**Swing handle for cabinet doors: product brief**

**Who needs it and why**
Builders of switchgear, network and server cabinets need a compact lever handle that stows against the door, locks with the customer's own key system and works the door's latch.

**Volume**
- 50,000 a year

**Fits to**
- Sheet-metal doors, 2 to 4 mm thick, with the usual quarter-turn cut-out: 22.5 mm round, flats 20.1 mm apart. A second opening may be added.
- Door cams 3 to 4 mm thick with an 8 mm square hole.
- A profile half cylinder to DIN 18252, 30/10: 40 mm long, 17 mm head, 10 mm web, 33 mm high, M5 fixing thread 30 mm from its face, cam radius 15 mm, 120 g. The cam's rest angle can be chosen when ordering.

**Size and mass**
- On the door: at most 185 x 60 mm
- In front of the door, stowed: at most 30 mm
- Behind the door's front face: at most 40 mm
- Mass with cylinder: at most 350 g

**Use**
- A quarter turn opens the latch, with a firm end at both positions.
- 5 Nm at the door cam, for at most 60 N at the hand. The end stops bear the same effort.
- Locked, the lever can be neither raised nor turned.
- Unlocked, it stands visibly clear of the door, even with a 50 g key ring in the lock.
- The keyhole is covered, and the cover stays shut by itself.
- One article serves left and right doors.

**Environment**
- IP65 with the door closed; the handle must not let water or dust through the door.

**Service**
- The cylinder is changed from the front, with nothing taken off the back of the door.
- The handle can be replaced while the cabinet is live. No fasteners may drop inside.

---

**What the limits force**

The cylinder is 40 mm long and only 30 mm is allowed in front of the door, so it must pass through the door. That means a second opening, closed at the back.

The hand force sets the lever's length. A lever 139.5 mm long, raised 30° and held 127 mm from its hinge, has an arm of 127 x cos 30° = 110 mm. With an estimated 0.4 Nm of spindle friction, 5.4 Nm takes 49 N. A 90 mm lever held 12 mm from its end would need 80 N. The long lever fits a dish of 165 x 48.5 mm.

**The cylinder rides in the lever**

A cylinder fixed in the dish would be simpler, but its M5 screw would lie 10 mm behind the door's face, under the rear cover. In the lever, the same screw comes out 51 mm in front of the door when the lever is raised. One screw then frees the cylinder.

Locked, the cylinder's cam points sideways behind a ledge of the dish and bears on it over 2.3 mm, past a lead-in chamfer. The key turns the cam down into the cylinder's outline. This needs no separate catch, but only cylinders with the cam set at 90° fit. The lever can be pressed in 0.4 mm past its locked place at a rib in the pocket, which gives about 0.7 mm of room at the cam for it to pass behind the ledge.

**A lever that tilts and turns in one pocket**

The lever is a round bar of 13.5 mm radius with a flat face and a ball head. The ball's centre lies where the hinge and spindle axes cross, 11 mm in front of the door, so it tilts and turns in the round end of a 28 mm pocket. A square head 27 mm wide would sweep a radius of 19 mm and leave about 6 mm of gap beside the lever.

Folded, the lever lies between the pocket's walls and cannot turn. From 22° it clears the rim; at 30° its heel meets the spindle's flange.

A torsion spring of 1.4 mm stainless wire raises it. At about 4.3 N mm per degree, wound 65° folded and 35° raised, it still gives 150 N mm at the top. Lever and cylinder take an estimated 66, and a 50 g key ring 0.5 N x 75 mm = 37.

**Plastic outside, metal in the drive**

Zinc would suit the dish and lever for strength, but not for mass. A 2 mm shell over the dish's outline is 16 cm³, or 107 g in zinc. The lever's 2.5 mm wall adds about 15 cm³, or 100 g. With the cylinder that is 327 g before the spindle, stud and cap. Both are therefore PA6-GF30, like the rear cap, and are cored and ribbed from behind.

The spindle's flange and fork suit zinc die-casting. Its thread does not. An M8 nut at 15 Nm pulls 15 / (0.2 x 0.008) = 9.4 kN, which is 256 MPa on 36.6 mm². That is about all die-cast zinc can take, and it creeps. A class 8.8 steel stud is cast into the spindle instead. Its square ends 0.2 mm short of the thinnest cam's outer face, so the washer clamps the cam and not the square.

A 3.95 mm stainless pin joins lever and fork. The hand pulls 127 mm along the raised lever, so the hinge takes 49 N x 127 mm = 6.2 Nm. Each cheek loads the pin with 6,200 / 20.2 = 307 N, 2.2 mm outside the fork: 112 MPa in bending.

**One stop for both hands**

Separate dishes for left and right would double the largest mould. Instead, a steel stop washer on the stud's square carries a 45° lug, which runs in a 135° notch of the dish's boss. Set a quarter turn on, it serves the other hand. At 5.4 Nm the lug presses with 5,400 / 9.05 = 597 N on about 15 mm², or 40 MPa on the plastic.

**Keeping water out**

The threaded boss is one moulding with the dish, so the only way through the dish at the upper opening is round the spindle. An O-ring closes it: 1.78 mm of stretched cord in a gap of 1.40 mm, squeezed by 21%.

A foam gasket, 2 mm thick in a 1.3 mm groove, rings each opening. The lower opening is 46 mm round with flats 39.4 mm apart, centred 107.5 mm below the spindle. Water that passes the keyhole stays in the rear cap and drains to the front through a slot in the dish. The cap has its own EPDM seal, squeezed by a fifth when its lip meets the door.

**The keyhole cover**

A PA6 cover turns on a pin in the lever's tail. A spring draws it down with 1.65 N/mm x 2.7 mm = 4.5 N, and two wings reach 1.2 mm down the lever's round sides to hold it shut. Turned aside, it is held by friction alone.

**Making 50,000 a year**

- Dish, lever, cover and cap are injection moulded. The boss's flats leave its thread on four corners only, and the dish needs two slides to form it. The lever needs a slide from each side for its cross holes.
- Spindle and fixing nut are die-cast, then machined where they run or thread, and nickel plated.
- Stud and pins are cold headed. The stop washer is sintered, so its sides are straight and its levels few.
- The gasket is die-cut and the cap seal compression moulded. The two springs are coiled from stainless wire.
- Cylinder, screws, washers, lock nut, O-ring, snap ring, shims and wave washer are bought.

**Order of assembly**

1. Bond the gasket into the dish and the seal into the cap.
2. Rivet the cover's pin over its spring and washer.
3. Join lever, lift spring and spindle with the hinge pin; fit the O-ring.
4. Push the spindle through the boss. Add shims, wave washer, snap ring and stop washer behind.
5. Slide in the cylinder and fit its screw.
6. Screw on the cap, then run on the fixing nut, cam washer and lock nut.

**Check against the brief**

- On the door, 185 x 60 mm: met, 165 x 50.3 mm, the width being the cap's brim.
- In front, 30 mm: met, 24.2 mm over the cover.
- Behind, 40 mm: met, 34 mm to the stud's end.
- Mass, 350 g: estimated at 290 g, to be weighed.
- Door cut-out, 22.5 mm with flats 20.1 mm apart: met, the boss is 22 mm round and 20 mm over its flats.
- Half cylinder 30/10: met with the cam at 90°, the lever's opening being 17.2 mm wide for the head and 10.2 mm for the web.
- Doors of 2 to 4 mm: met. All 7.5 mm of the cap screws' thread lies in the dish's posts at both ends.
- Cams of 3 to 4 mm: met. The stud's 7.9 mm square enters their 8 mm hole. With the thickest, the stud stands 1.9 mm out of the nut.
- Quarter turn, left and right: met, by the reversible washer.
- 5 Nm at the cam and stops: the pin's 112 MPa compares with a proof stress of about 210 for soft 304, the stop face's 40 MPa with a strength of about 100 for moist PA6-GF30; the whole drive is to be tested.
- Hand force, 60 N: 49 N with estimated friction, to be tested.
- Locked lever: met by the cam and ledge. Resistance to forcing is to be tested.
- Lever stays up with 50 g of keys: 103 against 150 N mm, to be tested.
- Cover stays shut: met, by spring and wings.
- IP65: to be tested. The lower opening's flats lie at the foam's inner edge, so that cut-out must be punched accurately.
- Cylinder changed from the front: met. With the lever unlocked and raised, one screw frees it. With its cam turned down into its outline, it slides out through the lever's face.
- No dropped fasteners: missed in part. The cap screws stay in the cap, but the two nuts and the loose washers can fall into a live cabinet. The design must hold these captive too before it is released; the model still lacks any means of doing so. Both nuts have to come right off, since boss and stud leave through the door to the front. What has to be worked out is a holder that keeps nuts and washers at the back of the door, leaves room for the spanners and stays clear of the door cam through its quarter turn, for either hand.

One more point must be settled before release. The plastic stop does not bear the lock nut's 15 Nm, so that nut is tightened and undone with the lever folded home. The hinge pin then carries the 15 Nm: 15,000 / 20.2 = 743 N at each cheek, or 270 MPa in bending, which would bend a soft pin. It must be specified in work-hardened wire of sufficient proof stress, or made thicker.

design.py (build123d, millimetres) builds the pieces and their assembly, and ends with product, the parts list, where each made piece names the folder of its shop programs. Its other words: bodies: what moves as one, the first standing still; joins: how the copies of a body hold; joints: a tree, each at 0 in the pose drawn; after: joints that move first; holds_by: the pair that keeps a setting, or hand, or load; flexible: thin and springy; stops: copies that meet at the end of a range; followers: pushed along until they touch; springs: their two ends; order: each copy with the way it comes from, and how far; show: about six seconds of the product at work; stands: false if it is held, hung or bolted down; mounted: what a wall, door or bench holds; set: formed after fitting; yearly: how many are made in a year; spec: the ratings, loads, sizes and flows of such a product; turn: leaves its place by turning; lead: screwed in along its way; tools: tool points with their payload.

FILE: design.py
import math

from build123d import *


# Pieces lie as on the door: X across, Y up, Z out of the door. Places count from the spindle and the door's face.
DRAFT, FINE_DRAFT = 1, 0.5
WALL, ROOT_R, EDGE_R = 2.5, 0.5, 0.4
PLAY = 0.2  # running fits
DOOR_T = 2  # thinnest door

# Dish
DISH_L, DISH_W, DISH_H, DISH_R = 165, 48.5, 13, 5.5
SPINDLE_FROM_TOP = 25
DISH_Y = SPINDLE_FROM_TOP - DISH_L / 2
SKIRT_H, SKIRT_ROUND = 1, 2
POCKET_R, POCKET_RUN = 14, 117
RIM_W, RIM_ROUND = 2, 1
CORE_H, CORE_WALL, CORE_INSET = 8, 1.8, 2.6  # coring of the back
RIB_T, DISH_RIBS = 1.5, (0, -30, -84)
WINDOW_W, FUNNEL_H, FUNNEL, DRAIN_W = 23, 2, 40, 4  # the funnel (degrees) centres the folding lever
LEDGE_L, LEDGE_T = 17, 3.2  # the lock's cam catches behind it; for cams set at 90 degrees only
POST_X, POST_D, POST_H, PILOT_D = 16, 7, 9.5, 3.1  # for a door cut-out of 46 with flats 39.4
REST_GAP, SCALLOP_DEEP = 0.4, 1  # the lever presses in past its locked place, so that the cam always finds the ledge
GASKET_W, GASKET_T, GASKET_EDGE, GASKET_BAR = 2.5, 2, 2.1, -60
GASKET_R, GASKET_CORNER, GROOVE_DEEP, GROOVE_WALL = 1.5, 6, 1.3, 1

# Bearing boss, one moulding with the dish; its nut is tightened to 5 Nm
BOSS_D, BOSS_PITCH, BOSS_AF, BOSS_L = 22, 1.5, 20, 17.2  # M22 x 1.5 with four flats, for the quarter-turn cut-out 22.5 / 20.1
THREAD_Z, THREAD_ROOT, BOSS_TURNS = -1.2, 20.3, 11
NOSE_D, NOSE_Z = 19, -18.2
BORE_D, BORE_END, BORE_CHAMFER, BORE_HAUNCH, RECESS_D = 15, -8.5, 0.5, 1, 16.4

# Stop washer. Its lug runs in a notch of the boss; set a quarter turn on along the square, it serves the other hand
STOP_T, LUG_H, LUG_ANGLE = 2.5, 9.3, 45  # the lug reaches past the recess, to where the neck's bearing backs the stop faces
LUG_GAP = 0.5  # the lug's tip runs free of the notch's floor
STEP_H, STEP_DRAFT = 1, 5  # a rim round the neck and a step round the snap ring stiffen the lug's root

# Lever
LEVER_R, FACE_H, HINGE_H = 13.5, 20, 11
LEVER_L, TAIL_R, TAIL_T, TAIL_FROM, TAIL_BLEND, TIP_T, TIP_L = 139.5, 13.7, 4, 121.5, 4, 2.5, 12
LEVER_BACK = 5  # behind the hinge
LEVER_RIBS, CHEEK_L = (-28, -48, -68), 16  # the cheeks run on past the notch
LIFT, FREE_LIFT, TURN = 30, 22, 90  # degrees: fully raised; from where it can turn; the quarter turn
PRESS_IN = math.degrees(math.atan(REST_GAP / (WALL / 2 - GASKET_BAR)))
HINGE_D, HINGE_L = 4, 24
HINGE_PIN_D, KNURL_D = HINGE_D - 0.05, HINGE_D + 0.08  # the pin slips through the fork; its knurl, drawn plain, grips the near ear
SOCKET_R, SOCKET_W, SOCKET_DEEP, SOCKET_FIT = 11, 15.5, 18, 0.1
TAPER_L, TAPER = 3, 20  # lead-in (degrees) on the socket's end and over its cam slot
SOLID_L = 16  # beside the socket, where the mould's core would end in a feather
WELL_D, WELL_MOUTH, WELL_BOSS_D, WELL_FLOOR, WELL_DEEP = 6.2, 8, 10.4, 1.2, 5.6  # the wide mouth lets the cover rock as a wing climbs

# Profile half cylinder 30/10 to DIN 18252
LOCK_Y, LOCK_L, LOCK_A = -97, 40, 30
LOCK_D, LOCK_WEB, LOCK_H, PLUG_D = 17, 10, 33, 13
CAM_R, CAM_W, CAM_T = 15, 5, 7
KEY_TURN, KEY_ENDS, CAM_ROOM = 90, [-8, 100], 4  # the lever is free; the cam meets the socket; its room above the plug
CAM_Z, LOCK_SCREW_DROP = FACE_H - LOCK_A, 19
LEDGE_H = -CAM_Z - CAM_T / 2 - 0.05
LOCK_SCREW_D, LOCK_SCREW_L, LOCK_SCREW_HEAD, LOCK_SCREW_HOLE = 5, 16, 9.2, 5.5  # DIN 965 M5 x 16
LOCK_SCREW_X = -SOCKET_W / 2 + 0.2

# Dust cover, from its pivot
COVER_L, COVER_W, COVER_H, COVER_ROUND, COVER_WALL = 75.5, 20, 4.2, 3.2, 1.8
PIVOT_FROM_END, COVER_HOLE, PIVOT_D = 5.5, 3.5, 4
PIVOT_Y = PIVOT_FROM_END - LEVER_L
WING_W, WING_DROP, WING_FOOT, WING_TIP, WING_TOP = 25.4, 1.2, 8.5, 14.5, 29
PIN_HEAD_D, PIN_HEAD_H, PIN_HEAD_Z, PIN_CHAMFER = 7, 1, 1.5, 0.3  # the head is moulded into the cover
RIVET_D, RIVET_TAIL, RIVET_HEAD_D, RIVET_HEAD_H = 3, 2.2, 4.5, 0.8  # the pin's tail, riveted over a washer
RETAINER_D, RETAINER_BORE, RETAINER_T = 7, 3.2, 0.5  # ISO 7089 M3
SPRING_D, SPRING_WIRE, SPRING_COILS, SPRING_FREE, SPRING_L = 5.6, 0.5, 2.5, 7, 4.3
PIN_L, COVER_LIFT = WELL_FLOOR + SPRING_L, WING_DROP + PLAY
SPRING_Z = FACE_H - PIN_L

# Spindle
FORK_W, FORK_GAP, FORK_R = 16, 9.8, 4.5
FLANGE_R, FLANGE_T = 12.5, 2.5
FLANGE_TOP = WALL + FLANGE_T
JOURNAL_D, JOURNAL_END, LEAD_IN = BORE_D - PLAY, -8, 0.8
ORING_BORE, ORING_CORD, ORING_Z, ORING_GROOVE = 12, 1.8, -3, 2.4
ORING_ROOT = 12.3  # the groove stretches the ring, and keeps it squeezed all round when the door cam tilts the spindle

# Cam stud, class 8.8, cast into the spindle; its nut is tightened to 15 Nm, with the lever folded home
ANCHOR_D, ANCHOR_WAIST, ANCHOR_AF, ANCHOR_Z = 9, 7.6, 8, ORING_Z + ORING_GROOVE / 2  # knurled below its waist, a hexagon above it
NECK_D = 12  # its end backs stop washer and door cam
DOOR_CAM_T, CAM_SEAT = (3, 4), -18.5  # thinnest and thickest door cam
SQUARE_HOLE, SQUARE, SQUARE_CORNERS = 8, 7.9, 10.8  # for the usual 8 mm square hole of door cams
SQUARE_Z, WASHER_Z = CAM_SEAT + STOP_T, CAM_SEAT - max(DOOR_CAM_T)
STUD_Z = CAM_SEAT - min(DOOR_CAM_T) + PLAY  # the square ends short, so that the washer clamps the cam
STUD_D, STUD_PITCH, STUD_END = 8, 1.25, -34
BLANK_D = STUD_D - 0.65 * STUD_PITCH
SHIM_D, SHIM_T, WAVE_T, WAVE_FREE, WAVE_H = 16, 0.5, 0.8, 2, 1.4
CLIP_T, CLIP_W, CLIP_GAP, CLIP_ROOT, CLIP_GROOVE, CLIP_LAND = 1, 1.3, 2, 11.5, 1.1, 1.2  # snap ring SW 12
CLIP_Z = SQUARE_Z + CLIP_LAND
SEAT_Z = CLIP_Z + CLIP_T + 2 * SHIM_T + WAVE_H
WASHER_D, WASHER_BORE, WASHER_T = 17, 8.4, 1.6
LOCK_NUT_AF, LOCK_NUT_HEX, LOCK_NUT_H = 13, 5.5, 8  # DIN 985
NUT_AF, NUT_H, NUT_RELIEF_D, NUT_RELIEF = 27, 6, 22.6, 1.2  # the relief passes the thread's run-out
NUT_BORE, NUT_ROOT, NUT_TURNS = 20.5, 22.1, 5  # M22 x 1.5, drawn to mesh with the boss's moulded turns
TOOTH_D, TOOTH_TIP, TOOTH_H = 1.8, 0.6, 0.4  # they bite the door and lock the nut

# Lift spring on the hinge pin; one leg lies under the lever's face, one on the flange
COIL_R, COIL_WIRE, COIL_PITCH, COIL_TURNS, COIL_PRELOAD = 4, 1.4, 1.45, 5, 65
LONG_LEG, SHORT_LEG = 15, 10
LONG_RISE, SHORT_FALL = (math.degrees(math.asin((gap - COIL_WIRE / 2) / math.hypot(COIL_R, leg)) - math.atan(COIL_R / leg))
                         for leg, gap in ((LONG_LEG, FACE_H - WALL - HINGE_H), (SHORT_LEG, HINGE_H - FLANGE_TOP)))
COIL_WRAP = 360 * COIL_TURNS + 180 - LONG_RISE - SHORT_FALL
COIL_W = COIL_PITCH * COIL_WRAP / 360

# Rear cap
CAP_Y, CAP_R, CAP_AF, CAP_END = -107.5, 26, 45.5, -22.5
CAP_WALL, CAP_FLOOR, LIP_W = 2, 1.5, 1  # the lip seats on the door and limits the seal's squeeze
LIP_Z = 0.5 - DOOR_T  # without a door; the thinnest one holds the pillars 0.5 off their posts, so that the screws clamp it
BRIM_W, BRIM_T, BRIM_Z = 2.4, 2.4, -2.5
BULGE_R, BULGE_H, BULGE_L = 7, 0.6, 8.5
SEAL_W, SEAL_H, SEAL_IN, SEAL_SUNK = 1.8, 2.5, 0.8, 1
SCREW_D, SCREW_L, SCREW_HOLE, SCREW_WELL, SCREW_SEAT = 3.5, 19, 3.9, 8.5, -18  # for doors of 2 to 4; to 12 with longer screws
SCREW_THREAD, SCREW_PITCH, SCREW_WAIST = 7.5, 1.575, 2.5  # threaded at the tip only
COLLAR_BORE, COLLAR_T = 2.9, 1.5  # the waist slides 9.5 in it, which frees the thread from its post
SEALING_D, SEALING_BORE, SEALING_T = 8, 3.7, 0.5

UP, DOWN = (Align.CENTER, Align.CENTER, Align.MIN), (Align.CENTER, Align.CENTER, Align.MAX)


def level(z):
    return Plane.XY.offset(z)


def dish_outline(inset=0, corner=DISH_R):
    with BuildSketch() as outline, Locations((0, DISH_Y)):
        RectangleRounded(DISH_W - 2 * inset, DISH_L - 2 * inset, corner - inset)
    return outline.sketch


def pocket_outline(r):
    with BuildSketch() as outline:
        SlotCenterPoint((0, -POCKET_RUN / 2), (0, 0), 2 * r)
    return outline.sketch


def mound(inset=0):
    """The dish's slopes, from its square foot to its round-ended rim."""
    r = POCKET_R + RIM_W - inset
    with BuildPart() as body:
        with BuildSketch(level(SKIRT_H)):
            add(dish_outline(inset))
        with BuildSketch(level(DISH_H)), Locations((0, -POCKET_RUN / 2)):
            RectangleRounded(2 * r, POCKET_RUN + 2 * r, r - 0.5)
        loft(ruled=True)
        extrude(Pos(Z=SKIRT_H) * dish_outline(inset), -SKIRT_H)
    return body.part


def gasket_outline(grow=0):
    """One loop round each opening in the door."""
    with BuildSketch() as loops:
        add(dish_outline(GASKET_EDGE - grow, GASKET_EDGE + GASKET_CORNER))
        add(dish_outline(GASKET_EDGE + GASKET_W + grow, GASKET_EDGE + GASKET_CORNER), mode=Mode.SUBTRACT)
        with Locations((0, GASKET_BAR)):
            Rectangle(DISH_W - 2 * GASKET_EDGE - GASKET_W, GASKET_W + 2 * grow)
        fillet(loops.vertices().filter_by(lambda corner: abs(corner.Y - GASKET_BAR) < GASKET_W), GASKET_R)
    return loops.sketch


def dish_coring():
    with BuildPart() as room:
        with BuildSketch():
            add(dish_outline(GASKET_EDGE + GASKET_W + GROOVE_WALL, GASKET_EDGE + GASKET_CORNER))
            add(pocket_outline(POCKET_R + CORE_WALL), mode=Mode.SUBTRACT)
            with Locations((0, GASKET_BAR)):
                Rectangle(DISH_W, GASKET_W + 2 * GROOVE_WALL, mode=Mode.SUBTRACT)
            with Locations([(0, y) for y in DISH_RIBS]):
                Rectangle(DISH_W, RIB_T, mode=Mode.SUBTRACT)
            with Locations((0, CAP_Y)):
                Rectangle(DISH_W, POST_D + 0.2, mode=Mode.SUBTRACT)
        extrude(amount=CORE_H, taper=DRAFT)
        add(mound(CORE_INSET), mode=Mode.INTERSECT)
    return room.part


def lug_sweep(r, turn=0):
    """What the stop washer's lug passes over: it points down when the lever does."""
    with BuildSketch() as sector:
        with BuildLine():
            arc = CenterArc((0, 0), r, LUG_ANGLE / 2 - 90, -LUG_ANGLE - turn)
            Polyline(arc @ 1, (0, 0), arc @ 0)
        make_face()
    return sector.sketch


def stop_notch():
    """Ends the quarter turn. It leaves the shim's seat and the neck's bearing whole, and cuts the thread back to a groove, so that no feather stands."""
    floor = CAM_SEAT + LUG_H + LUG_GAP
    with BuildPart() as notch:
        extrude(Pos(Z=floor) * lug_sweep(BOSS_D, TURN), CAM_SEAT - floor, taper=-FINE_DRAFT)
        with BuildSketch(level(floor)):
            add(lug_sweep(BOSS_D, TURN))
            Circle(THREAD_ROOT / 2 - 0.05, mode=Mode.SUBTRACT)
        extrude(amount=BOSS_PITCH / 3)
        with BuildSketch(level(SEAT_Z)):
            Circle(SHIM_D / 2)
        extrude(amount=LUG_H, taper=-FINE_DRAFT, mode=Mode.SUBTRACT)
    return notch.part


def thread_grooves(root, flat, mouth, first, turns):
    """Whole turns of the M22 thread's groove, up from height first: flat wide at radius root, open at radius mouth."""
    wide = flat / 2 + abs(mouth - root) * math.tan(math.radians(30))
    with BuildPart() as groove:
        with BuildSketch(Plane.XZ):
            Polygon((root, -flat / 2), (mouth, -wide), (mouth, wide), (root, flat / 2), align=None)
        sweep(path=Edge.make_helix(BOSS_PITCH, BOSS_PITCH, BOSS_D / 2), is_frenet=True)
    return [Pos(Z=first + k * BOSS_PITCH) * groove.part for k in range(turns)]


def boss():
    # The thread on the corners has its turns drawn, as the mould's slides form them
    with BuildPart() as barrel:
        Cylinder(BOSS_D / 2, BOSS_L, align=DOWN)
        with BuildSketch():
            Rectangle(BOSS_AF, BOSS_AF)
        extrude(amount=-BOSS_L, taper=FINE_DRAFT, mode=Mode.INTERSECT)
        for groove in thread_grooves(THREAD_ROOT / 2, BOSS_PITCH / 4, BOSS_D / 2 + 0.05, -DOOR_T - BOSS_TURNS * BOSS_PITCH, BOSS_TURNS):
            add(groove, mode=Mode.SUBTRACT)
        Cylinder(NOSE_D / 2, -NOSE_Z, align=DOWN)
        # recess for wave washer and stop washer, and the notch that ends the quarter turn
        with BuildSketch(level(SEAT_Z)):
            Circle(RECESS_D / 2)
        extrude(amount=NOSE_Z - SEAT_Z, taper=-FINE_DRAFT, mode=Mode.SUBTRACT)
        add(stop_notch(), mode=Mode.SUBTRACT)
    return barrel.part


def make_dish():
    with BuildPart() as dish:
        add(mound())
        fillet(dish.edges().filter_by(Plane.XY).filter_by_position(Axis.Z, SKIRT_H, SKIRT_H), SKIRT_ROUND)
        fillet(dish.edges().group_by(Axis.Z)[-1], RIM_ROUND)
        extrude(Pos(Z=DISH_H) * pocket_outline(POCKET_R), WALL - DISH_H, taper=DRAFT, mode=Mode.SUBTRACT)
        fillet(dish.edges().filter_by_position(Axis.Z, WALL - 0.01, WALL + 0.01).filter_by(Plane.XY), ROOT_R)
        add(dish_coring(), mode=Mode.SUBTRACT)
        extrude(gasket_outline(PLAY / 2), GROOVE_DEEP, mode=Mode.SUBTRACT)
        # stop for the pressed lever, and room for its spring well
        with BuildSketch(level(WALL)), Locations((0, GASKET_BAR)):
            Rectangle(2 * POCKET_R + 1, WALL)
        extrude(amount=HINGE_H - LEVER_BACK - REST_GAP - WALL, taper=DRAFT)
        with Locations((0, PIVOT_Y, DISH_H)):
            Hole(WELL_BOSS_D / 2 + 1, SCALLOP_DEEP)
        # bearings for the spindle's journal and the stud's neck
        add(boss())
        with BuildSketch(level(BORE_END)):
            Circle(BORE_D / 2)
        extrude(amount=WALL - BORE_END, taper=-FINE_DRAFT, mode=Mode.SUBTRACT)
        chamfer(dish.edges(Select.LAST).group_by(Axis.Z)[0], BORE_HAUNCH)
        with Locations((0, 0, WALL)):
            CounterSinkHole((NECK_D + PLAY) / 2, BORE_D / 2 + BORE_CHAMFER, counter_sink_angle=60)
        # window for the lock with its funnel and drain, its ledges, and the posts for the cap's screws
        with BuildSketch(level(WALL - FUNNEL_H)) as window:
            SlotCenterPoint((0, (LOCK_Y - POCKET_RUN) / 2), (0, LOCK_Y), WINDOW_W)
        extrude(amount=FUNNEL_H - WALL, mode=Mode.SUBTRACT)
        extrude(window.sketch, FUNNEL_H, taper=-FUNNEL, mode=Mode.SUBTRACT)
        with Locations((0, 2 * PLAY - POCKET_RUN - POCKET_R)):
            Box(DRAIN_W, DRAIN_W, WALL + ROOT_R, align=(Align.CENTER, Align.MIN, Align.MIN), mode=Mode.SUBTRACT)
        with BuildPart() as ledges:
            with BuildSketch(), Locations((0, CAP_Y + LEDGE_L / 2)), GridLocations(WINDOW_W + LEDGE_T, 0, 2, 1):
                Rectangle(LEDGE_T, LEDGE_L)
            extrude(amount=-LEDGE_H, taper=FINE_DRAFT)
            chamfer(ledges.edges().group_by(Axis.Z)[0].filter_by(Axis.Y).sort_by(Axis.X)[1:3], LEAD_IN)
        with BuildSketch(), Locations((-POST_X, CAP_Y), (POST_X, CAP_Y)):
            Circle(POST_D / 2)
        extrude(amount=-POST_H, taper=DRAFT)
        with BuildSketch(level(-POST_H)), Locations((-POST_X, CAP_Y), (POST_X, CAP_Y)):
            Circle(PILOT_D / 2)
        extrude(amount=POST_H + CORE_H, taper=DRAFT, mode=Mode.SUBTRACT)
    return dish.part


def make_gasket():
    # Drawn free; the door squeezes it flush with the dish. Die-cut, not foamed in place
    with BuildPart() as gasket:
        extrude(gasket_outline(), GASKET_T)
    return gasket.part


def lock_profile(head=LOCK_D, web=LOCK_WEB):
    """The DIN 18252 outline, about the plug."""
    with BuildSketch() as profile:
        Circle(head / 2)
        SlotCenterPoint((0, (LOCK_D / 2 + LOCK_WEB / 2 - LOCK_H) / 2), (0, 0), web)
    return profile.sketch


def round_bar(r, length):
    """A bar down from the hinge, with a ball head."""
    with BuildPart() as bar:
        with BuildSketch():
            with BuildLine():
                CenterArc((0, 0), r, 0, 90)
                Polyline((0, r), (0, -length), (r, -length), (r, 0))
            make_face()
        revolve(axis=Axis.Y)
    return bar.part.rotate(Axis.Y, 90)


def lever_reliefs(reach=40):
    """Taken from the lever's back: the heel, the notch in which the rim runs while the raised lever turns, and the finger gap."""
    tail, tip = FACE_H - HINGE_H - TAIL_T, FACE_H - HINGE_H - TIP_T
    with BuildPart() as reliefs:
        with BuildSketch(Plane.XY.rotated((FREE_LIFT, 0, 0)).offset(DISH_H + 2 * PLAY - HINGE_H)):
            Rectangle(2 * reach, reach, align=(Align.CENTER, Align.MAX))
            Circle(LEVER_R + PLAY / 2, mode=Mode.SUBTRACT)
        extrude(amount=-reach)
        with BuildSketch(Plane.XY.rotated((LIFT, 0, 0)).offset(FLANGE_TOP - HINGE_H)):
            Rectangle(2 * reach, 2 * reach)
        extrude(amount=-reach)
        with BuildSketch(Plane.YZ) as gap:
            Polygon((-TAIL_FROM, tail), (TIP_L - LEVER_L, tail), (-LEVER_L - 1, tip), (-LEVER_L - reach, tip), (-LEVER_L - reach, tail - reach), (reach - TAIL_FROM, tail - reach), align=None)
            fillet(gap.vertices().sort_by(Axis.X)[-2], TAIL_BLEND)
        extrude(amount=reach, both=True)
    return reliefs.part


def lever_coring():
    inner, roof = LEVER_R - WALL, FACE_H - HINGE_H - WALL
    with BuildPart() as room:
        add(round_bar(inner, TAIL_FROM))
        split(bisect_by=Plane.XY)
        extrude(room.faces().sort_by(Axis.Z)[0], LEVER_BACK, taper=-DRAFT)
        with BuildSketch(level(-LEVER_BACK)):
            Rectangle(FORK_W + 2 * PLAY, 2 * CHEEK_L + WALL)
            with Locations((0, -CHEEK_L)):
                Rectangle(2 * LEVER_R, TAIL_FROM - CHEEK_L - WALL, align=(Align.CENTER, Align.MAX))
            with Locations([(0, y) for y in LEVER_RIBS]):
                Rectangle(2 * LEVER_R, RIB_T, mode=Mode.SUBTRACT)
            with Locations((0, LOCK_Y)):
                Rectangle(2 * LEVER_R, SOLID_L, mode=Mode.SUBTRACT)
        extrude(amount=LEVER_BACK + roof, taper=FINE_DRAFT, mode=Mode.INTERSECT)
    return room.part


def lever_socket():
    """For the half cylinder, about its plug; open on the cam's side. Its end and the slot's roof are tapered."""
    top, roof = FACE_H - HINGE_H - WALL, CAM_Z - HINGE_H + CAM_T / 2 + 0.5
    with BuildPart() as socket:
        extrude(Pos(Z=top) * lock_profile(2 * SOCKET_R, SOCKET_W), WALL + TAPER_L - FACE_H - SOCKET_DEEP, taper=FINE_DRAFT)
        extrude(socket.faces().sort_by(Axis.Z)[0], TAPER_L, taper=TAPER)
        with BuildPart(mode=Mode.SUBTRACT):
            with BuildSketch(level(roof + 2 * TAPER_L)):
                Circle(CAM_R + 0.5)
                with Locations((0, CAM_ROOM)):
                    Rectangle(LOCK_H, LOCK_H, align=(Align.MIN, Align.MAX), mode=Mode.INTERSECT)
            extrude(amount=-LOCK_L, taper=-FINE_DRAFT)
            with BuildSketch(level(roof + 2 * TAPER_L)):
                Circle(SOCKET_R + 1)
            extrude(amount=-2 * TAPER_L, taper=TAPER, mode=Mode.SUBTRACT)
            with Locations((0, 0, roof)):
                Box(SOCKET_W, 2 * LOCK_H, 2 * TAPER_L, align=UP, mode=Mode.SUBTRACT)
    return socket.part

def make_lever():
    """About the middle of the hinge pin."""
    face = FACE_H - HINGE_H
    with BuildPart() as lever:
        add(round_bar(LEVER_R, LEVER_L + 1))
        with BuildSketch(level(face)):
            SlotCenterPoint((0, 0), (0, TAIL_R - LEVER_L), 2 * TAIL_R)
        extrude(amount=-LEVER_BACK - face, taper=-DRAFT, mode=Mode.INTERSECT)
        add(lever_reliefs(), mode=Mode.SUBTRACT)
        add(lever_coring(), mode=Mode.SUBTRACT)
        add(Pos(Y=LOCK_Y) * lever_socket())
        waist = Pos(0, LOCK_Y, -LEVER_BACK) * lock_profile(LOCK_D + 2 * SOCKET_FIT, LOCK_WEB + 2 * SOCKET_FIT)
        extrude(waist, LOCK_L, both=True, taper=-FINE_DRAFT, mode=Mode.SUBTRACT)
        # well for the cover's spring, with a step that ends the cover's lift
        with Locations((0, PIVOT_Y, face - WELL_FLOOR)):
            Cylinder(WELL_BOSS_D / 2, WELL_DEEP, align=DOWN)
            Cylinder(WELL_D / 2, WELL_DEEP, align=DOWN, mode=Mode.SUBTRACT)
            Cylinder((PIVOT_D + PLAY) / 2, WELL_FLOOR, align=UP, mode=Mode.SUBTRACT)
        with Locations((0, PIVOT_Y, face - PIN_L + COVER_LIFT)):
            Cylinder(WELL_MOUTH / 2, WELL_DEEP, align=DOWN, mode=Mode.SUBTRACT)
        add(lever_cross_holes(), mode=Mode.SUBTRACT)
    return lever.part

def lever_cross_holes(reach=20):
    """For the hinge pin, and countersunk for the cylinder's screw."""
    head, hole = LOCK_SCREW_HEAD / 2, LOCK_SCREW_HOLE / 2
    with BuildPart() as holes:
        with BuildSketch():
            Polygon((-reach, 0), (reach, 0), (reach, hole), (LOCK_SCREW_X + head - hole, hole), (LOCK_SCREW_X - 0.1, head + 0.1), (-reach, head + 0.1), align=None)
        revolve(axis=Axis.X)
    return Pos(0, LOCK_Y - LOCK_SCREW_DROP, CAM_Z - HINGE_H) * holes.part + Rot(Y=90) * Cylinder((HINGE_D + PLAY) / 2, 2 * reach, mode=Mode.PRIVATE)


def make_cover():
    """About its pivot, on the lever's face. The wings reach down the lever's round sides and hold it shut."""
    r = COVER_W / 2
    low, high = r - PIVOT_FROM_END, COVER_L - PIVOT_FROM_END - r
    with BuildPart() as cover:
        with BuildSketch(level(-WING_DROP)):
            with BuildLine():
                CenterArc((0, low), r, -90, 90)
                Line((r, low), (r, WING_FOOT))
                TangentArc((r, WING_FOOT), (WING_W / 2, WING_TIP), tangent=(0, 1))
                Polyline((WING_W / 2, WING_TIP), (r, WING_TOP), (r, high))
                CenterArc((0, high), r, 0, 90)
                mirror(about=Plane.YZ)
            make_face()
        extrude(amount=COVER_H + WING_DROP)
        fillet(cover.edges().group_by(Axis.Z)[-1], COVER_ROUND)
        with BuildSketch(Plane.XZ), Locations((0, HINGE_H - FACE_H)):
            Circle(LEVER_R + PLAY / 2)
            Rectangle(2 * WING_W, 2 * (FACE_H - HINGE_H), mode=Mode.INTERSECT)
        extrude(amount=COVER_L, both=True, mode=Mode.SUBTRACT)
        with BuildPart(mode=Mode.SUBTRACT) as room:
            with BuildSketch(), Locations((0, (low + high) / 2)):
                SlotCenterToCenter(high - low, COVER_W - 2 * COVER_WALL, rotation=90)
            extrude(amount=COVER_H - COVER_WALL)
            fillet(room.edges().group_by(Axis.Z)[-1], COVER_ROUND - COVER_WALL)
            with BuildSketch():
                SlotCenterPoint((0, -PIVOT_FROM_END), (0, 0), PIN_HEAD_D + 2 * COVER_WALL)
            extrude(amount=COVER_H, mode=Mode.SUBTRACT)
        # the pin's head is held through the hole, in the mould and while its tail is riveted
        add(make_cover_pin(), mode=Mode.SUBTRACT)
        with Locations((0, 0, PIN_HEAD_Z + PIN_HEAD_H)):
            Cylinder(COVER_HOLE / 2, COVER_H, align=UP, mode=Mode.SUBTRACT)
    return cover.part


def make_cover_pin(riveted=True):
    """From the lever's face. Its shoulder sets the spring's length."""
    with BuildPart() as pin:
        with Locations((0, 0, PIN_HEAD_Z)):
            Cylinder(PIN_HEAD_D / 2, PIN_HEAD_H, align=UP)
            Cylinder(PIVOT_D / 2, PIN_HEAD_Z + PIN_L, align=DOWN)
        chamfer(pin.edges().sort_by(Axis.Z)[-1], PIN_CHAMFER)
        with Locations((0, 0, -PIN_L)):
            Cylinder(RIVET_D / 2, RETAINER_T if riveted else RIVET_TAIL, align=DOWN)
        if riveted:
            with Locations((0, 0, -PIN_L - RETAINER_T)):
                Cylinder(RIVET_HEAD_D / 2, RIVET_HEAD_H, align=DOWN)
            fillet(pin.edges().sort_by(Axis.Z)[0], ROOT_R)
    return pin.part


def make_hinge_pin():
    with BuildPart() as pin:
        Cylinder(HINGE_PIN_D / 2, HINGE_L)
        chamfer(pin.edges().filter_by(GeomType.CIRCLE), PIN_CHAMFER)
        with Locations((0, 0, -FORK_W / 2)):
            Cylinder(KNURL_D / 2, (FORK_W - FORK_GAP) / 2, align=UP)
    return pin.part


def spindle_head():
    """The flange, and the fork that the lever's cheeks grip."""
    ear = (FORK_W - FORK_GAP) / 2
    with BuildPart() as head:
        with BuildSketch(level(FLANGE_TOP)), GridLocations(FORK_W - ear, 0, 2, 1):
            Rectangle(ear, 2 * FORK_R)
        extrude(amount=HINGE_H + FORK_R - FLANGE_TOP, taper=DRAFT)
        fillet(head.edges().group_by(Axis.Z)[-1].filter_by(Axis.X), FORK_R - 0.5)
        with Locations((0, 0, WALL)):
            Cylinder(FLANGE_R, FLANGE_T, align=UP)
        fillet(head.edges().filter_by(GeomType.LINE).filter_by_position(Axis.Z, FLANGE_TOP - 0.01, FLANGE_TOP + 0.01), EDGE_R)
    return head.part


def make_spindle():
    with BuildPart() as spindle:
        with Locations((0, 0, WALL)):
            Cylinder(JOURNAL_D / 2, WALL - JOURNAL_END, align=DOWN)
        chamfer(spindle.edges().sort_by(Axis.Z)[0], LEAD_IN)
        with Locations((0, 0, ORING_Z - ORING_GROOVE / 2)):
            add(ring(BORE_D, ORING_ROOT, ORING_GROOVE), mode=Mode.SUBTRACT)
        add(spindle_head())
        add(make_cam_stud(), mode=Mode.SUBTRACT)
        with Locations((0, 0, HINGE_H)):
            Cylinder(HINGE_D / 2, HINGE_L, rotation=(0, 90, 0), mode=Mode.SUBTRACT)
    return spindle.part


def make_cam_stud():
    with BuildPart() as stud:
        with Locations((0, 0, JOURNAL_END)):
            Cylinder(ANCHOR_D / 2, WALL - JOURNAL_END, align=UP)
            Cylinder(NECK_D / 2, JOURNAL_END - SQUARE_Z, align=DOWN)
        chamfer([stud.edges().sort_by(Axis.Z)[k] for k in (0, -1)], PLAY)
        with BuildSketch(level(ANCHOR_Z)):
            Circle(NECK_D / 2)
            RegularPolygon(ANCHOR_AF / 2, 6, major_radius=False, mode=Mode.SUBTRACT)
        extrude(amount=WALL - ANCHOR_Z, mode=Mode.SUBTRACT)
        with BuildSketch(level(SQUARE_Z)):
            Rectangle(SQUARE, SQUARE)
            Circle(SQUARE_CORNERS / 2, mode=Mode.INTERSECT)
        extrude(amount=STUD_Z - SQUARE_Z)
        with Locations((0, 0, STUD_Z - STUD_PITCH)):
            Cylinder(BLANK_D / 2, STUD_PITCH, align=UP)
            Cylinder(STUD_D / 2, STUD_Z - STUD_PITCH - STUD_END, align=DOWN)
        chamfer(stud.edges().sort_by(Axis.Z)[0], LEAD_IN)
        with Locations((0, 0, ORING_Z - ORING_GROOVE / 2)):
            add(ring(BORE_D, ANCHOR_WAIST, ORING_GROOVE), mode=Mode.SUBTRACT)
        with Locations((0, 0, CLIP_Z)):
            add(ring(BORE_D, CLIP_ROOT, CLIP_GROOVE), mode=Mode.SUBTRACT)
    return stud.part


def make_stop_washer():
    """From the face on which the door cam seats."""
    with BuildPart() as washer:
        with BuildSketch():
            add(lug_sweep((BOSS_AF - PLAY) / 2))
        extrude(amount=LUG_H)
        with Locations((0, 0, STOP_T + 2 * STEP_H)):
            Cylinder(RECESS_D / 2, LUG_H, align=UP, mode=Mode.SUBTRACT)
        Cylinder((RECESS_D - PLAY) / 2, STOP_T + STEP_H, align=UP)
        for z, d in ((STOP_T, NECK_D + PLAY), (STOP_T + STEP_H, CLIP_ROOT + 2 * (CLIP_W + PLAY))):
            with BuildSketch(level(z)):
                Circle(d / 2)
            extrude(amount=STEP_H, taper=-STEP_DRAFT, mode=Mode.SUBTRACT)
        with BuildSketch():
            RectangleRounded(SQUARE_HOLE, SQUARE_HOLE, EDGE_R)
        extrude(amount=STOP_T, mode=Mode.SUBTRACT)
    return washer.part


def cap_outline(grow=0):
    with BuildSketch() as outline:
        Circle(CAP_R + grow)
        Rectangle(CAP_AF + 2 * grow, 4 * CAP_R, mode=Mode.INTERSECT)
    return outline.sketch


def seal_outline(grow=0):
    with BuildSketch() as outline:
        add(cap_outline(BRIM_W - SEAL_IN + grow))
        fillet(outline.vertices(), 2 * SEAL_W + grow)
    return outline.sketch


def make_cap():
    """About its middle, at the door's face."""
    foot, floor, posts = BRIM_Z - BRIM_T, CAP_END + CAP_FLOOR, [(-POST_X, 0), (POST_X, 0)]
    with BuildPart() as cap:
        extrude(Pos(Z=BRIM_Z) * cap_outline(BRIM_W), -BRIM_T)
        fillet(cap.edges().group_by(Axis.Z)[0], EDGE_R)
        extrude(Pos(Z=foot) * cap_outline(), CAP_END - foot, taper=DRAFT)
        fillet(cap.edges().group_by(Axis.Z)[0], EDGE_R)
        with BuildSketch(level(foot)), GridLocations(CAP_AF + 2 * (BULGE_H - BULGE_R), 0, 2, 1):
            Circle(BULGE_R)
        extrude(amount=-BULGE_L, taper=DRAFT)
        extrude(Pos(Z=BRIM_Z) * seal_outline(PLAY / 2), -SEAL_SUNK, mode=Mode.SUBTRACT)
        extrude(Pos(Z=LIP_Z) * cap_outline(LIP_W - CAP_WALL), foot - LIP_Z)
        extrude(Pos(Z=LIP_Z) * cap_outline(-CAP_WALL), floor - LIP_Z, taper=DRAFT, mode=Mode.SUBTRACT)
        fillet(cap.edges(Select.LAST).group_by(Axis.Z)[0], 2 * ROOT_R)
        # pillars that lead the screws to the dish's posts, tied to the wall, with wells for the heads
        with BuildSketch(level(-POST_H)):
            with Locations(posts):
                Circle(POST_D / 2 - 0.1)
            with GridLocations(2 * POST_X + POST_D, 0, 2, 1):
                Rectangle(POST_D / 2, RIB_T)
        extrude(amount=floor + POST_H, taper=-FINE_DRAFT)
        with BuildSketch(level(SCREW_SEAT + CAP_WALL)), Locations(posts):
            Circle(SCREW_WELL / 2 + RIB_T)
        extrude(amount=floor - SCREW_SEAT - CAP_WALL, taper=-DRAFT)
        with BuildSketch(level(SCREW_SEAT)), Locations(posts):
            Circle(SCREW_WELL / 2)
        extrude(amount=CAP_END - SCREW_SEAT, taper=-DRAFT, mode=Mode.SUBTRACT)
        # each screw is driven through a collar; undone, its thread draws back into the pillar and stops there
        with BuildSketch(level(SCREW_SEAT)), Locations(posts):
            Circle(COLLAR_BORE / 2)
        extrude(amount=COLLAR_T, taper=-FINE_DRAFT, mode=Mode.SUBTRACT)
        with BuildSketch(level(SCREW_SEAT + COLLAR_T)), Locations(posts):
            Circle(SCREW_HOLE / 2)
        extrude(amount=-POST_H - SCREW_SEAT - COLLAR_T, taper=-FINE_DRAFT, mode=Mode.SUBTRACT)
    return cap.part


def make_seal():
    """Drawn free: the door squeezes it by a fifth."""
    with BuildPart() as seal:
        extrude(seal_outline() - seal_outline(-SEAL_W), SEAL_H)
        fillet(seal.edges().group_by(Axis.Z)[-1], 0.45 * SEAL_W)
    return seal.part


def make_fixing_nut(threaded=True):
    with BuildPart() as nut:
        Cylinder(NUT_AF / math.sqrt(3) + 0.1, NUT_H, align=UP)
        chamfer(nut.edges().sort_by(Axis.Z)[-1], 1)
        with BuildSketch():
            RegularPolygon(NUT_AF / 2, 6, major_radius=False, rotation=30)
        extrude(amount=NUT_H, taper=DRAFT, mode=Mode.INTERSECT)
        Hole(NUT_BORE / 2)
        if threaded:
            for groove in thread_grooves(NUT_ROOT / 2, BOSS_PITCH / 8, THREAD_ROOT / 2, -BOSS_PITCH / 2, NUT_TURNS):
                add(groove, mode=Mode.SUBTRACT)
        Cylinder(NUT_RELIEF_D / 2, NUT_RELIEF, align=UP, mode=Mode.SUBTRACT)
        with PolarLocations(NUT_AF / 2, 6, start_angle=30):
            Cone(TOOTH_TIP / 2, TOOTH_D / 2, TOOTH_H, align=DOWN)
    return nut.part


def ring(outside, bore, height):
    with BuildPart() as part:
        Cylinder(outside / 2, height, align=UP)
        Hole(bore / 2)
    return part.part


def make_cover_spring():
    return ring(SPRING_D, SPRING_D - 2 * SPRING_WIRE, SPRING_L)


def spring_leg(side):
    """Root and tip of the lift spring's long (1) or short (-1) leg."""
    length, angle = (LONG_LEG, LONG_RISE) if side > 0 else (SHORT_LEG, SHORT_FALL)
    leg = Rot(X=-side * angle) * Pos(side * COIL_W / 2, 0, side * COIL_R)
    return leg.position, (leg * Pos(Y=-length)).position


def make_lift_spring():
    """About the hinge pin; its coils are drawn as a ring"""
    with BuildPart() as spring:
        Cylinder(COIL_R + COIL_WIRE / 2, COIL_W + COIL_WIRE, rotation=(0, 90, 0))
        Cylinder(COIL_R - COIL_WIRE / 2, COIL_W + COIL_WIRE, rotation=(0, 90, 0), mode=Mode.SUBTRACT)
        for root, tip in map(spring_leg, (1, -1)):
            with BuildSketch(Plane(root, z_dir=tip - root)):
                Circle(COIL_WIRE / 2 - 0.01)
            extrude(amount=(tip - root).length)
    return spring.part


def make_cylinder():
    """About the plug, at the middle of the cam."""
    with BuildPart() as body:
        extrude(Pos(Z=LOCK_A) * lock_profile(), -LOCK_L)
        Hole(PLUG_D / 2 + 0.05)
        Cylinder(CAM_R + 0.3, CAM_T + 0.1, mode=Mode.SUBTRACT)
        with Locations((0, -LOCK_SCREW_DROP)):
            Cylinder(LOCK_SCREW_D / 2, LOCK_D, rotation=(0, 90, 0), mode=Mode.SUBTRACT)
    return body.part


def make_plug():
    """With its cam set at 90 degrees, and the keyway."""
    with BuildPart() as plug:
        with BuildSketch():
            Rectangle(LOCK_D, CAM_W, align=(Align.MIN, Align.CENTER))
            Circle(CAM_R, mode=Mode.INTERSECT)
            Circle(LOCK_D / 2 - PLAY)
        extrude(amount=CAM_T / 2, both=True)
        with Locations((0, 0, LOCK_A)):
            Cylinder(PLUG_D / 2, LOCK_L, align=DOWN)
        with Locations((0, -1.5, LOCK_A)):
            Box(2, 8.5, 25, align=DOWN, mode=Mode.SUBTRACT)
    return plug.part


def make_cylinder_screw():
    with BuildPart() as screw:
        Cylinder(LOCK_SCREW_D / 2, LOCK_SCREW_L, align=DOWN)
        Cone(LOCK_SCREW_D / 2, LOCK_SCREW_HEAD / 2, (LOCK_SCREW_HEAD - LOCK_SCREW_D) / 2, align=DOWN)
        with PolarLocations(0, 2, angular_range=180):
            Box(4.5, 1, 1.8, align=DOWN, mode=Mode.SUBTRACT)
    return screw.part


def make_cap_screw():
    with BuildPart() as screw:
        Cylinder(SCREW_D * 0.95, 2.9, align=UP)
        fillet(screw.edges().sort_by(Axis.Z)[-1], 1.2)
        with Locations((0, 0, 2.9)), PolarLocations(0, 2, angular_range=180):
            Box(3.8, 0.9, 1.8, align=DOWN, mode=Mode.SUBTRACT)
        Cylinder(SCREW_WAIST / 2, SCREW_L, align=DOWN)
        with Locations((0, 0, -SCREW_L)):
            Cylinder(SCREW_D / 2, SCREW_THREAD, align=UP)
        chamfer(screw.edges().sort_by(Axis.Z)[0], 1.2)
    return screw.part


def make_lock_nut():
    with BuildPart() as nut:
        Cylinder(LOCK_NUT_AF / 2 - 0.1, LOCK_NUT_H, align=UP)
        fillet(nut.edges().sort_by(Axis.Z)[-1], 0.7)
        with BuildSketch():
            RegularPolygon(LOCK_NUT_AF / 2, 6, major_radius=False, rotation=30)
        extrude(amount=LOCK_NUT_HEX)
        Hole(STUD_D / 2)
    return nut.part


def make_o_ring():
    with BuildPart() as o_ring:
        Torus((ORING_BORE + ORING_CORD) / 2, ORING_CORD / 2)
    return o_ring.part


def make_wave_washer():
    """Drawn free, its four nested turns as one"""
    wave, turns = (WAVE_FREE - WAVE_T) / 2, [math.radians(a) for a in range(0, 360, 10)]
    rims = [Edge.make_spline([(d / 2 * math.cos(a), d / 2 * math.sin(a), wave + wave * math.cos(3 * a)) for a in turns], periodic=True) for d in (NECK_D + PLAY, SHIM_D)]
    with BuildPart() as washer:
        extrude(Face.make_surface_from_curves(*rims), WAVE_T, dir=(0, 0, 1))
    return washer.part


def make_circlip():
    with BuildPart() as clip:
        add(ring(CLIP_ROOT + 2 * CLIP_W, CLIP_ROOT, CLIP_T))
        Box(CLIP_GAP, SHIM_D, CLIP_T, align=(Align.CENTER, Align.MIN, Align.MIN), mode=Mode.SUBTRACT)
    return clip.part


DOOR = Plane((0, 0, DISH_L - SPINDLE_FROM_TOP), x_dir=(0, -1, 0), z_dir=(-1, 0, 0))
BEHIND = Rot(X=180)


def on_door(x=0, y=0, z=0):
    return DOOR.location * Pos(x, y, z)


def point(x=0, y=0, z=0):
    return [round(v, 3) for v in on_door(x, y, z).position]

if __name__ == "__main__":
    shim, sealing_washer, cap_screw = ring(SHIM_D, NECK_D + 0.1, SHIM_T), ring(SEALING_D, SEALING_BORE, SEALING_T), make_cap_screw()
    assembly = Compound(children=[
        on_door() * make_dish(),  # Dish-1
        on_door(z=GROOVE_DEEP - GASKET_T) * make_gasket(),  # Dish gasket-1
        on_door(z=HINGE_H) * make_lever(),  # Lever-1
        on_door(0, PIVOT_Y, FACE_H) * make_cover(),  # Dust cover-1
        on_door(0, PIVOT_Y, FACE_H) * make_cover_pin(),  # Cover pin-1
        on_door(0, PIVOT_Y, SPRING_Z) * BEHIND * ring(RETAINER_D, RETAINER_BORE, RETAINER_T),  # Cover washer-1
        on_door(0, PIVOT_Y, SPRING_Z) * make_cover_spring(),  # Cover spring-1
        on_door(0, LOCK_Y, CAM_Z) * make_cylinder(),  # Half cylinder-1
        on_door(0, LOCK_Y, CAM_Z) * make_plug(),  # Cylinder plug-1
        on_door(LOCK_SCREW_X, LOCK_Y - LOCK_SCREW_DROP, CAM_Z) * Rot(Y=-90) * make_cylinder_screw(),  # Cylinder screw-1
        on_door() * make_spindle(),  # Spindle-1
        on_door() * make_cam_stud(),  # Cam stud-1
        on_door(z=HINGE_H) * Rot(Y=90) * make_hinge_pin(),  # Hinge pin-1
        on_door(z=HINGE_H) * make_lift_spring(),  # Lift spring-1
        on_door(z=ORING_Z) * make_o_ring(),  # O-ring-1
        *[on_door(z=z) * shim for z in (SEAT_Z - SHIM_T, CLIP_Z + CLIP_T)],  # Shim
        on_door(z=SEAT_Z - SHIM_T - (WAVE_H + WAVE_FREE) / 2) * make_wave_washer(),  # Wave washer-1
        on_door(z=CLIP_Z) * make_circlip(),  # Circlip-1
        on_door(z=CAM_SEAT) * make_stop_washer(),  # Stop washer-1
        on_door(z=WASHER_Z) * BEHIND * ring(WASHER_D, WASHER_BORE, WASHER_T),  # Cam washer-1
        on_door(z=WASHER_Z - WASHER_T) * BEHIND * make_lock_nut(),  # Lock nut-1
        on_door(z=-DOOR_T) * BEHIND * make_fixing_nut(),  # Fixing nut-1
        on_door(0, CAP_Y) * make_cap(),  # Rear cap-1
        on_door(0, CAP_Y, BRIM_Z - SEAL_SUNK) * make_seal(),  # Cap seal-1
        *[on_door(x, CAP_Y, SCREW_SEAT) * BEHIND * sealing_washer for x in (-POST_X, POST_X)],  # Sealing washer
        *[on_door(x, CAP_Y, SCREW_SEAT - SEALING_T) * BEHIND * cap_screw for x in (-POST_X, POST_X)],  # Cap screw
    ])

FRONT, REAR, SIDE = [-1, 0, 0], [1, 0, 0], [0, 1, 0]
BLACK = "#38383a plastic"
CYLINDER = "profile half cylinder DIN 18252 30/10, cam at 90 degrees"  # the cam's setting, not its travel


def thread(male, d, pitch, start, end):
    return [{"male": male, "d": d, "pitch": pitch, "from": start, "to": end}]


product = {
    "name": "Swing handle for a cabinet door",
    "yearly": 50000,
    "pieces": {
        "Dish": {"folder": "dish", "material": "PA6-GF30", "finish": BLACK, "threads": thread(True, BOSS_D, BOSS_PITCH, [0, 0, THREAD_Z], [0, 0, -BOSS_L])},
        "Lever": {"folder": "lever", "material": "PA6-GF30", "finish": BLACK},
        "Dust cover": {"folder": "dust_cover", "material": "PA6", "finish": BLACK},
        "Rear cap": {"folder": "rear_cap", "material": "PA6-GF30", "finish": BLACK},
        "Fixing nut": {"folder": "fixing_nut", "material": "zinc", "finish": "nickel"},
        "Spindle": {"folder": "spindle", "material": "zinc", "finish": "nickel"},
        "Cam stud": {"folder": "cam_stud", "material": "bolt steel 23MnB4", "finish": "zinc steel", "threads": thread(True, STUD_D, STUD_PITCH, [0, 0, STUD_Z - STUD_PITCH], [0, 0, STUD_END])},
        "Stop washer": {"folder": "stop_washer", "material": "sintered steel", "finish": "blackened steel"},
        "Hinge pin": {"folder": "hinge_pin", "material": "stainless steel 304", "finish": "stainless steel"},
        "Cover pin": {"folder": "cover_pin", "material": "stainless steel 304", "finish": "blackened steel", "set": True},
        "Cover spring": {"folder": "cover_spring", "material": "stainless steel 304", "finish": "stainless steel"},

        "Lift spring": {"folder": "lift_spring", "material": "stainless spring steel 301", "finish": "stainless steel"},
        "Dish gasket": {"folder": "dish_gasket", "material": "foam", "finish": "black rubber"},
        "Cap seal": {"folder": "cap_seal", "material": "rubber EPDM", "finish": "black rubber"},
        "Half cylinder": {"bought": CYLINDER, "material": "brass", "finish": "nickel", "grams": 80,
                          "threads": thread(False, LOCK_SCREW_D, 0.8, [-LOCK_WEB / 2, -LOCK_SCREW_DROP, 0], [LOCK_WEB / 2, -LOCK_SCREW_DROP, 0])},
        "Cylinder plug": {"bought": CYLINDER, "material": "brass", "finish": "nickel", "grams": 40},
        "Cylinder screw": {"bought": "countersunk screw DIN 965 M5x16, A2, with locking patch", "material": "stainless steel", "finish": "stainless steel", "grams": 2.7,
                           "threads": thread(True, LOCK_SCREW_D, 0.8, [0, 0, -2.5], [0, 0, -LOCK_SCREW_L])},
        "O-ring": {"bought": "ORING 12x1.8", "material": "rubber NBR"},
        "Shim": {"bought": "shim ring 12 x 16 x 0.5, steel", "material": "steel", "finish": "bright steel", "grams": 0.3},
        "Wave washer": {"bought": "nested wave spring 12.2 x 16, four turns of 0.2, 90 N at 1.4 high", "material": "spring steel", "finish": "bright steel", "grams": 0.5, "flexible": True},
        "Circlip": {"bought": "flat snap ring without lugs SW 12, 1.3 x 1, groove 11.5 x 1.1", "material": "spring steel", "finish": "blackened spring steel", "grams": 0.4, "flexible": True},
        "Cover washer": {"bought": "ISO7089 M3", "material": "stainless steel", "finish": "stainless steel"},
        "Cam washer": {"bought": "plain washer BS 4320 A M8, 8.4 x 17 x 1.6", "material": "steel", "finish": "zinc steel", "grams": 2.1},
        "Lock nut": {"bought": "nylon-insert lock nut DIN 985 M8", "material": "steel", "finish": "zinc steel", "grams": 5,
                     "threads": thread(False, STUD_D, STUD_PITCH, [0, 0, 0], [0, 0, LOCK_NUT_H])},
        "Sealing washer": {"bought": "nylon washer DIN 125 M3.5, 3.7 x 8 x 0.5", "material": "PA6", "finish": "white plastic", "grams": 0.02},
        "Cap screw": {"bought": "captive pan-head screw for plastics 3.5 x 19, thread 7.5 long, waist 2.5", "material": "steel", "finish": "zinc steel", "grams": 1.5,
                      "threads": thread(True, SCREW_D, -SCREW_PITCH, [0, 0, SCREW_THREAD - SCREW_L], [0, 0, -SCREW_L])},
    },
    "bodies": {
        "dish": ["Dish-1"],
        "spindle": ["Spindle-1", "Cam stud-1", "Hinge pin-1", "O-ring-1", "Wave washer-1", "Shim-2", "Circlip-1", "Stop washer-1", "Cam washer-1", "Lock nut-1"],
        "lever": ["Lever-1", "Half cylinder-1", "Cylinder screw-1"],
        "plug": ["Cylinder plug-1"],
        "cover": ["Dust cover-1", "Cover pin-1", "Cover washer-1"],
    },
    "joins": [["Dish gasket-1", "Dish-1", "glue"], ["Cap seal-1", "Rear cap-1", "glue"], ["Spindle-1", "Cam stud-1", "overmould"], ["Hinge pin-1", "Spindle-1", "press"],
              ["Dust cover-1", "Cover pin-1", "overmould"], ["Cover pin-1", "Cover washer-1", "stake"]],
    "joints": [
        {"name": "turn", "type": "hinge", "on": "dish", "moves": "spindle", "at": point(), "axis": REAR, "range": [0, TURN],
         "after": {"key": KEY_TURN, "lift": LIFT}, "holds_by": ["Wave washer-1", "Shim-1"]},  # most friction is where it presses the flange on the dish
        {"name": "lift", "type": "hinge", "on": "spindle", "moves": "lever", "at": point(z=HINGE_H), "axis": SIDE, "range": [-PRESS_IN, LIFT],
         "after": {"key": KEY_TURN}, "holds_by": ["Cylinder plug-1", "Dish-1"]},  # when locked; the lift spring holds it raised
        {"name": "key", "type": "hinge", "on": "lever", "moves": "plug", "at": point(0, LOCK_Y, CAM_Z), "axis": REAR, "range": KEY_ENDS,
         "after": {"cover.turn": 180}, "holds_by": ["Cylinder plug-1", "Half cylinder-1"]},
        {"name": "cover", "type": "turn-slide", "on": "lever", "moves": "cover", "at": point(0, PIVOT_Y, FACE_H), "axis": FRONT,
         "range": {"slide": [0, COVER_LIFT], "turn": [-180, 180]}, "holds_by": ["Dust cover-1", "Lever-1"]},
    ],
    "followers": [{"joint": "cover.slide", "between": ["Dust cover-1", "Lever-1", "Half cylinder-1"], "toward": -1}],
    "stops": [
        *[{"joint": "turn", "at": end, "between": ["Stop washer-1", "Dish-1"]} for end in (0, TURN)],
        {"joint": "lift", "at": -PRESS_IN, "between": ["Lever-1", "Dish-1"]},
        {"joint": "lift", "at": LIFT, "between": ["Lever-1", "Spindle-1"]},
        *[{"joint": "key", "at": end, "between": ["Cylinder plug-1", "Lever-1"]} for end in KEY_ENDS],
        {"joint": "cover.slide", "at": COVER_LIFT, "between": ["Cover washer-1", "Lever-1"]},
    ],
    "springs": [
        {"copy": "Cover spring-1", "from": ["cover", point(0, PIVOT_Y, SPRING_Z)], "to": ["lever", point(0, PIVOT_Y, SPRING_Z + SPRING_L)]},
        {"copy": "Lift spring-1", "from": ["spindle", point(*spring_leg(-1)[1] + (0, 0, HINGE_H))], "to": ["lever", point(*spring_leg(1)[1] + (0, 0, HINGE_H))]},
    ],
    "order": [
        {"put": ["Dish-1"]},
        {"put": ["Dish gasket-1"], "from": REAR, "travel": 25},
        {"group": "handle", "steps": [
            {"put": ["Lever-1"]},
            {"group": "cover", "steps": [{"put": ["Cover pin-1"]}, {"put": ["Dust cover-1"], "from": FRONT, "travel": 15}]},
            {"put": ["@cover"], "from": FRONT, "travel": 15},
            *[{"put": [copy], "from": REAR, "travel": 40} for copy in ("Cover spring-1", "Cover washer-1")],
            {"put": ["Lift spring-1"], "from": REAR, "travel": 20},
            {"group": "shaft", "steps": [{"put": ["Cam stud-1"]}, {"put": ["Spindle-1"], "from": FRONT, "travel": 15}]},
            {"put": ["@shaft"], "from": REAR, "travel": 40},
            {"put": ["Hinge pin-1"], "from": SIDE, "travel": 30},
            {"put": ["O-ring-1"], "from": REAR, "travel": 35}]},
        {"put": ["@handle"], "from": FRONT, "travel": 50},
        *[{"put": [copy], "from": REAR, "travel": 25} for copy in ("Shim-1", "Wave washer-1", "Shim-2", "Circlip-1", "Stop washer-1")],
        {"put": ["Half cylinder-1", "Cylinder plug-1"], "from": REAR, "travel": 60},
        {"put": ["Cylinder screw-1"], "from": SIDE, "travel": 35},
        {"group": "cap", "steps": [{"put": ["Rear cap-1"]}, {"put": ["Cap seal-1"], "from": FRONT, "travel": 10}]},
        {"put": ["@cap"], "from": REAR, "travel": 35},
        {"put": ["Sealing washer-1", "Sealing washer-2"], "from": REAR, "travel": 20},
        {"put": ["Cap screw-1", "Cap screw-2"], "from": REAR, "travel": 35},  # they form their thread through the cap's collars, then in the posts
        {"put": ["Fixing nut-1"], "from": REAR, "travel": 35, "lead": BOSS_PITCH, "at": point()},
        *[{"put": [copy], "from": REAR, "travel": 35} for copy in ("Cam washer-1", "Lock nut-1")],
    ],
    "show": [
        {"move": {"cover.turn": 180}, "seconds": 1},
        {"move": {"key": KEY_TURN}, "seconds": 0.6},
        {"move": {"lift": LIFT}, "seconds": 0.7},
        {"move": {"turn": TURN}, "seconds": 1},
        {"move": {"turn": 0}, "seconds": 1},
        {"move": {"lift": 0}, "seconds": 0.6},
        {"move": {"key": 0}, "seconds": 0.5},
        {"move": {"cover.turn": 0}, "seconds": 0.8},
    ],
    "stands": False,
    "mounted": ["Dish-1"],  # the door is clamped between it and the fixing nut and cap
    "spec": {
        "size": [FACE_H + COVER_H - STUD_END, CAP_AF + 2 * BRIM_W, DISH_L],
        "ip": 65,
        "mates": [["Dish-1", "M22x1.5"], ["Cam stud-1", "M8"], ["Cam stud-1", "square 8"], ["Lever-1", "profile half cylinder DIN 18252"]],
        "swap": {"pull": FRONT, "grip": "Lever-1", "tools": True, "undo": ["Lock nut-1", "Fixing nut-1", "Cap screw-1", "Cap screw-2"]},
        "work": [{"drive": "turn", "by": "hand", "out": "turn", "travel": TURN, "newtons": 5500}],  # out is the stud's square; the door cam on it is sold apart
        "loads": [{"joint": "turn", "newton_metres": 5.5}, {"joint": "lift", "newtons": 50}],
    },
}
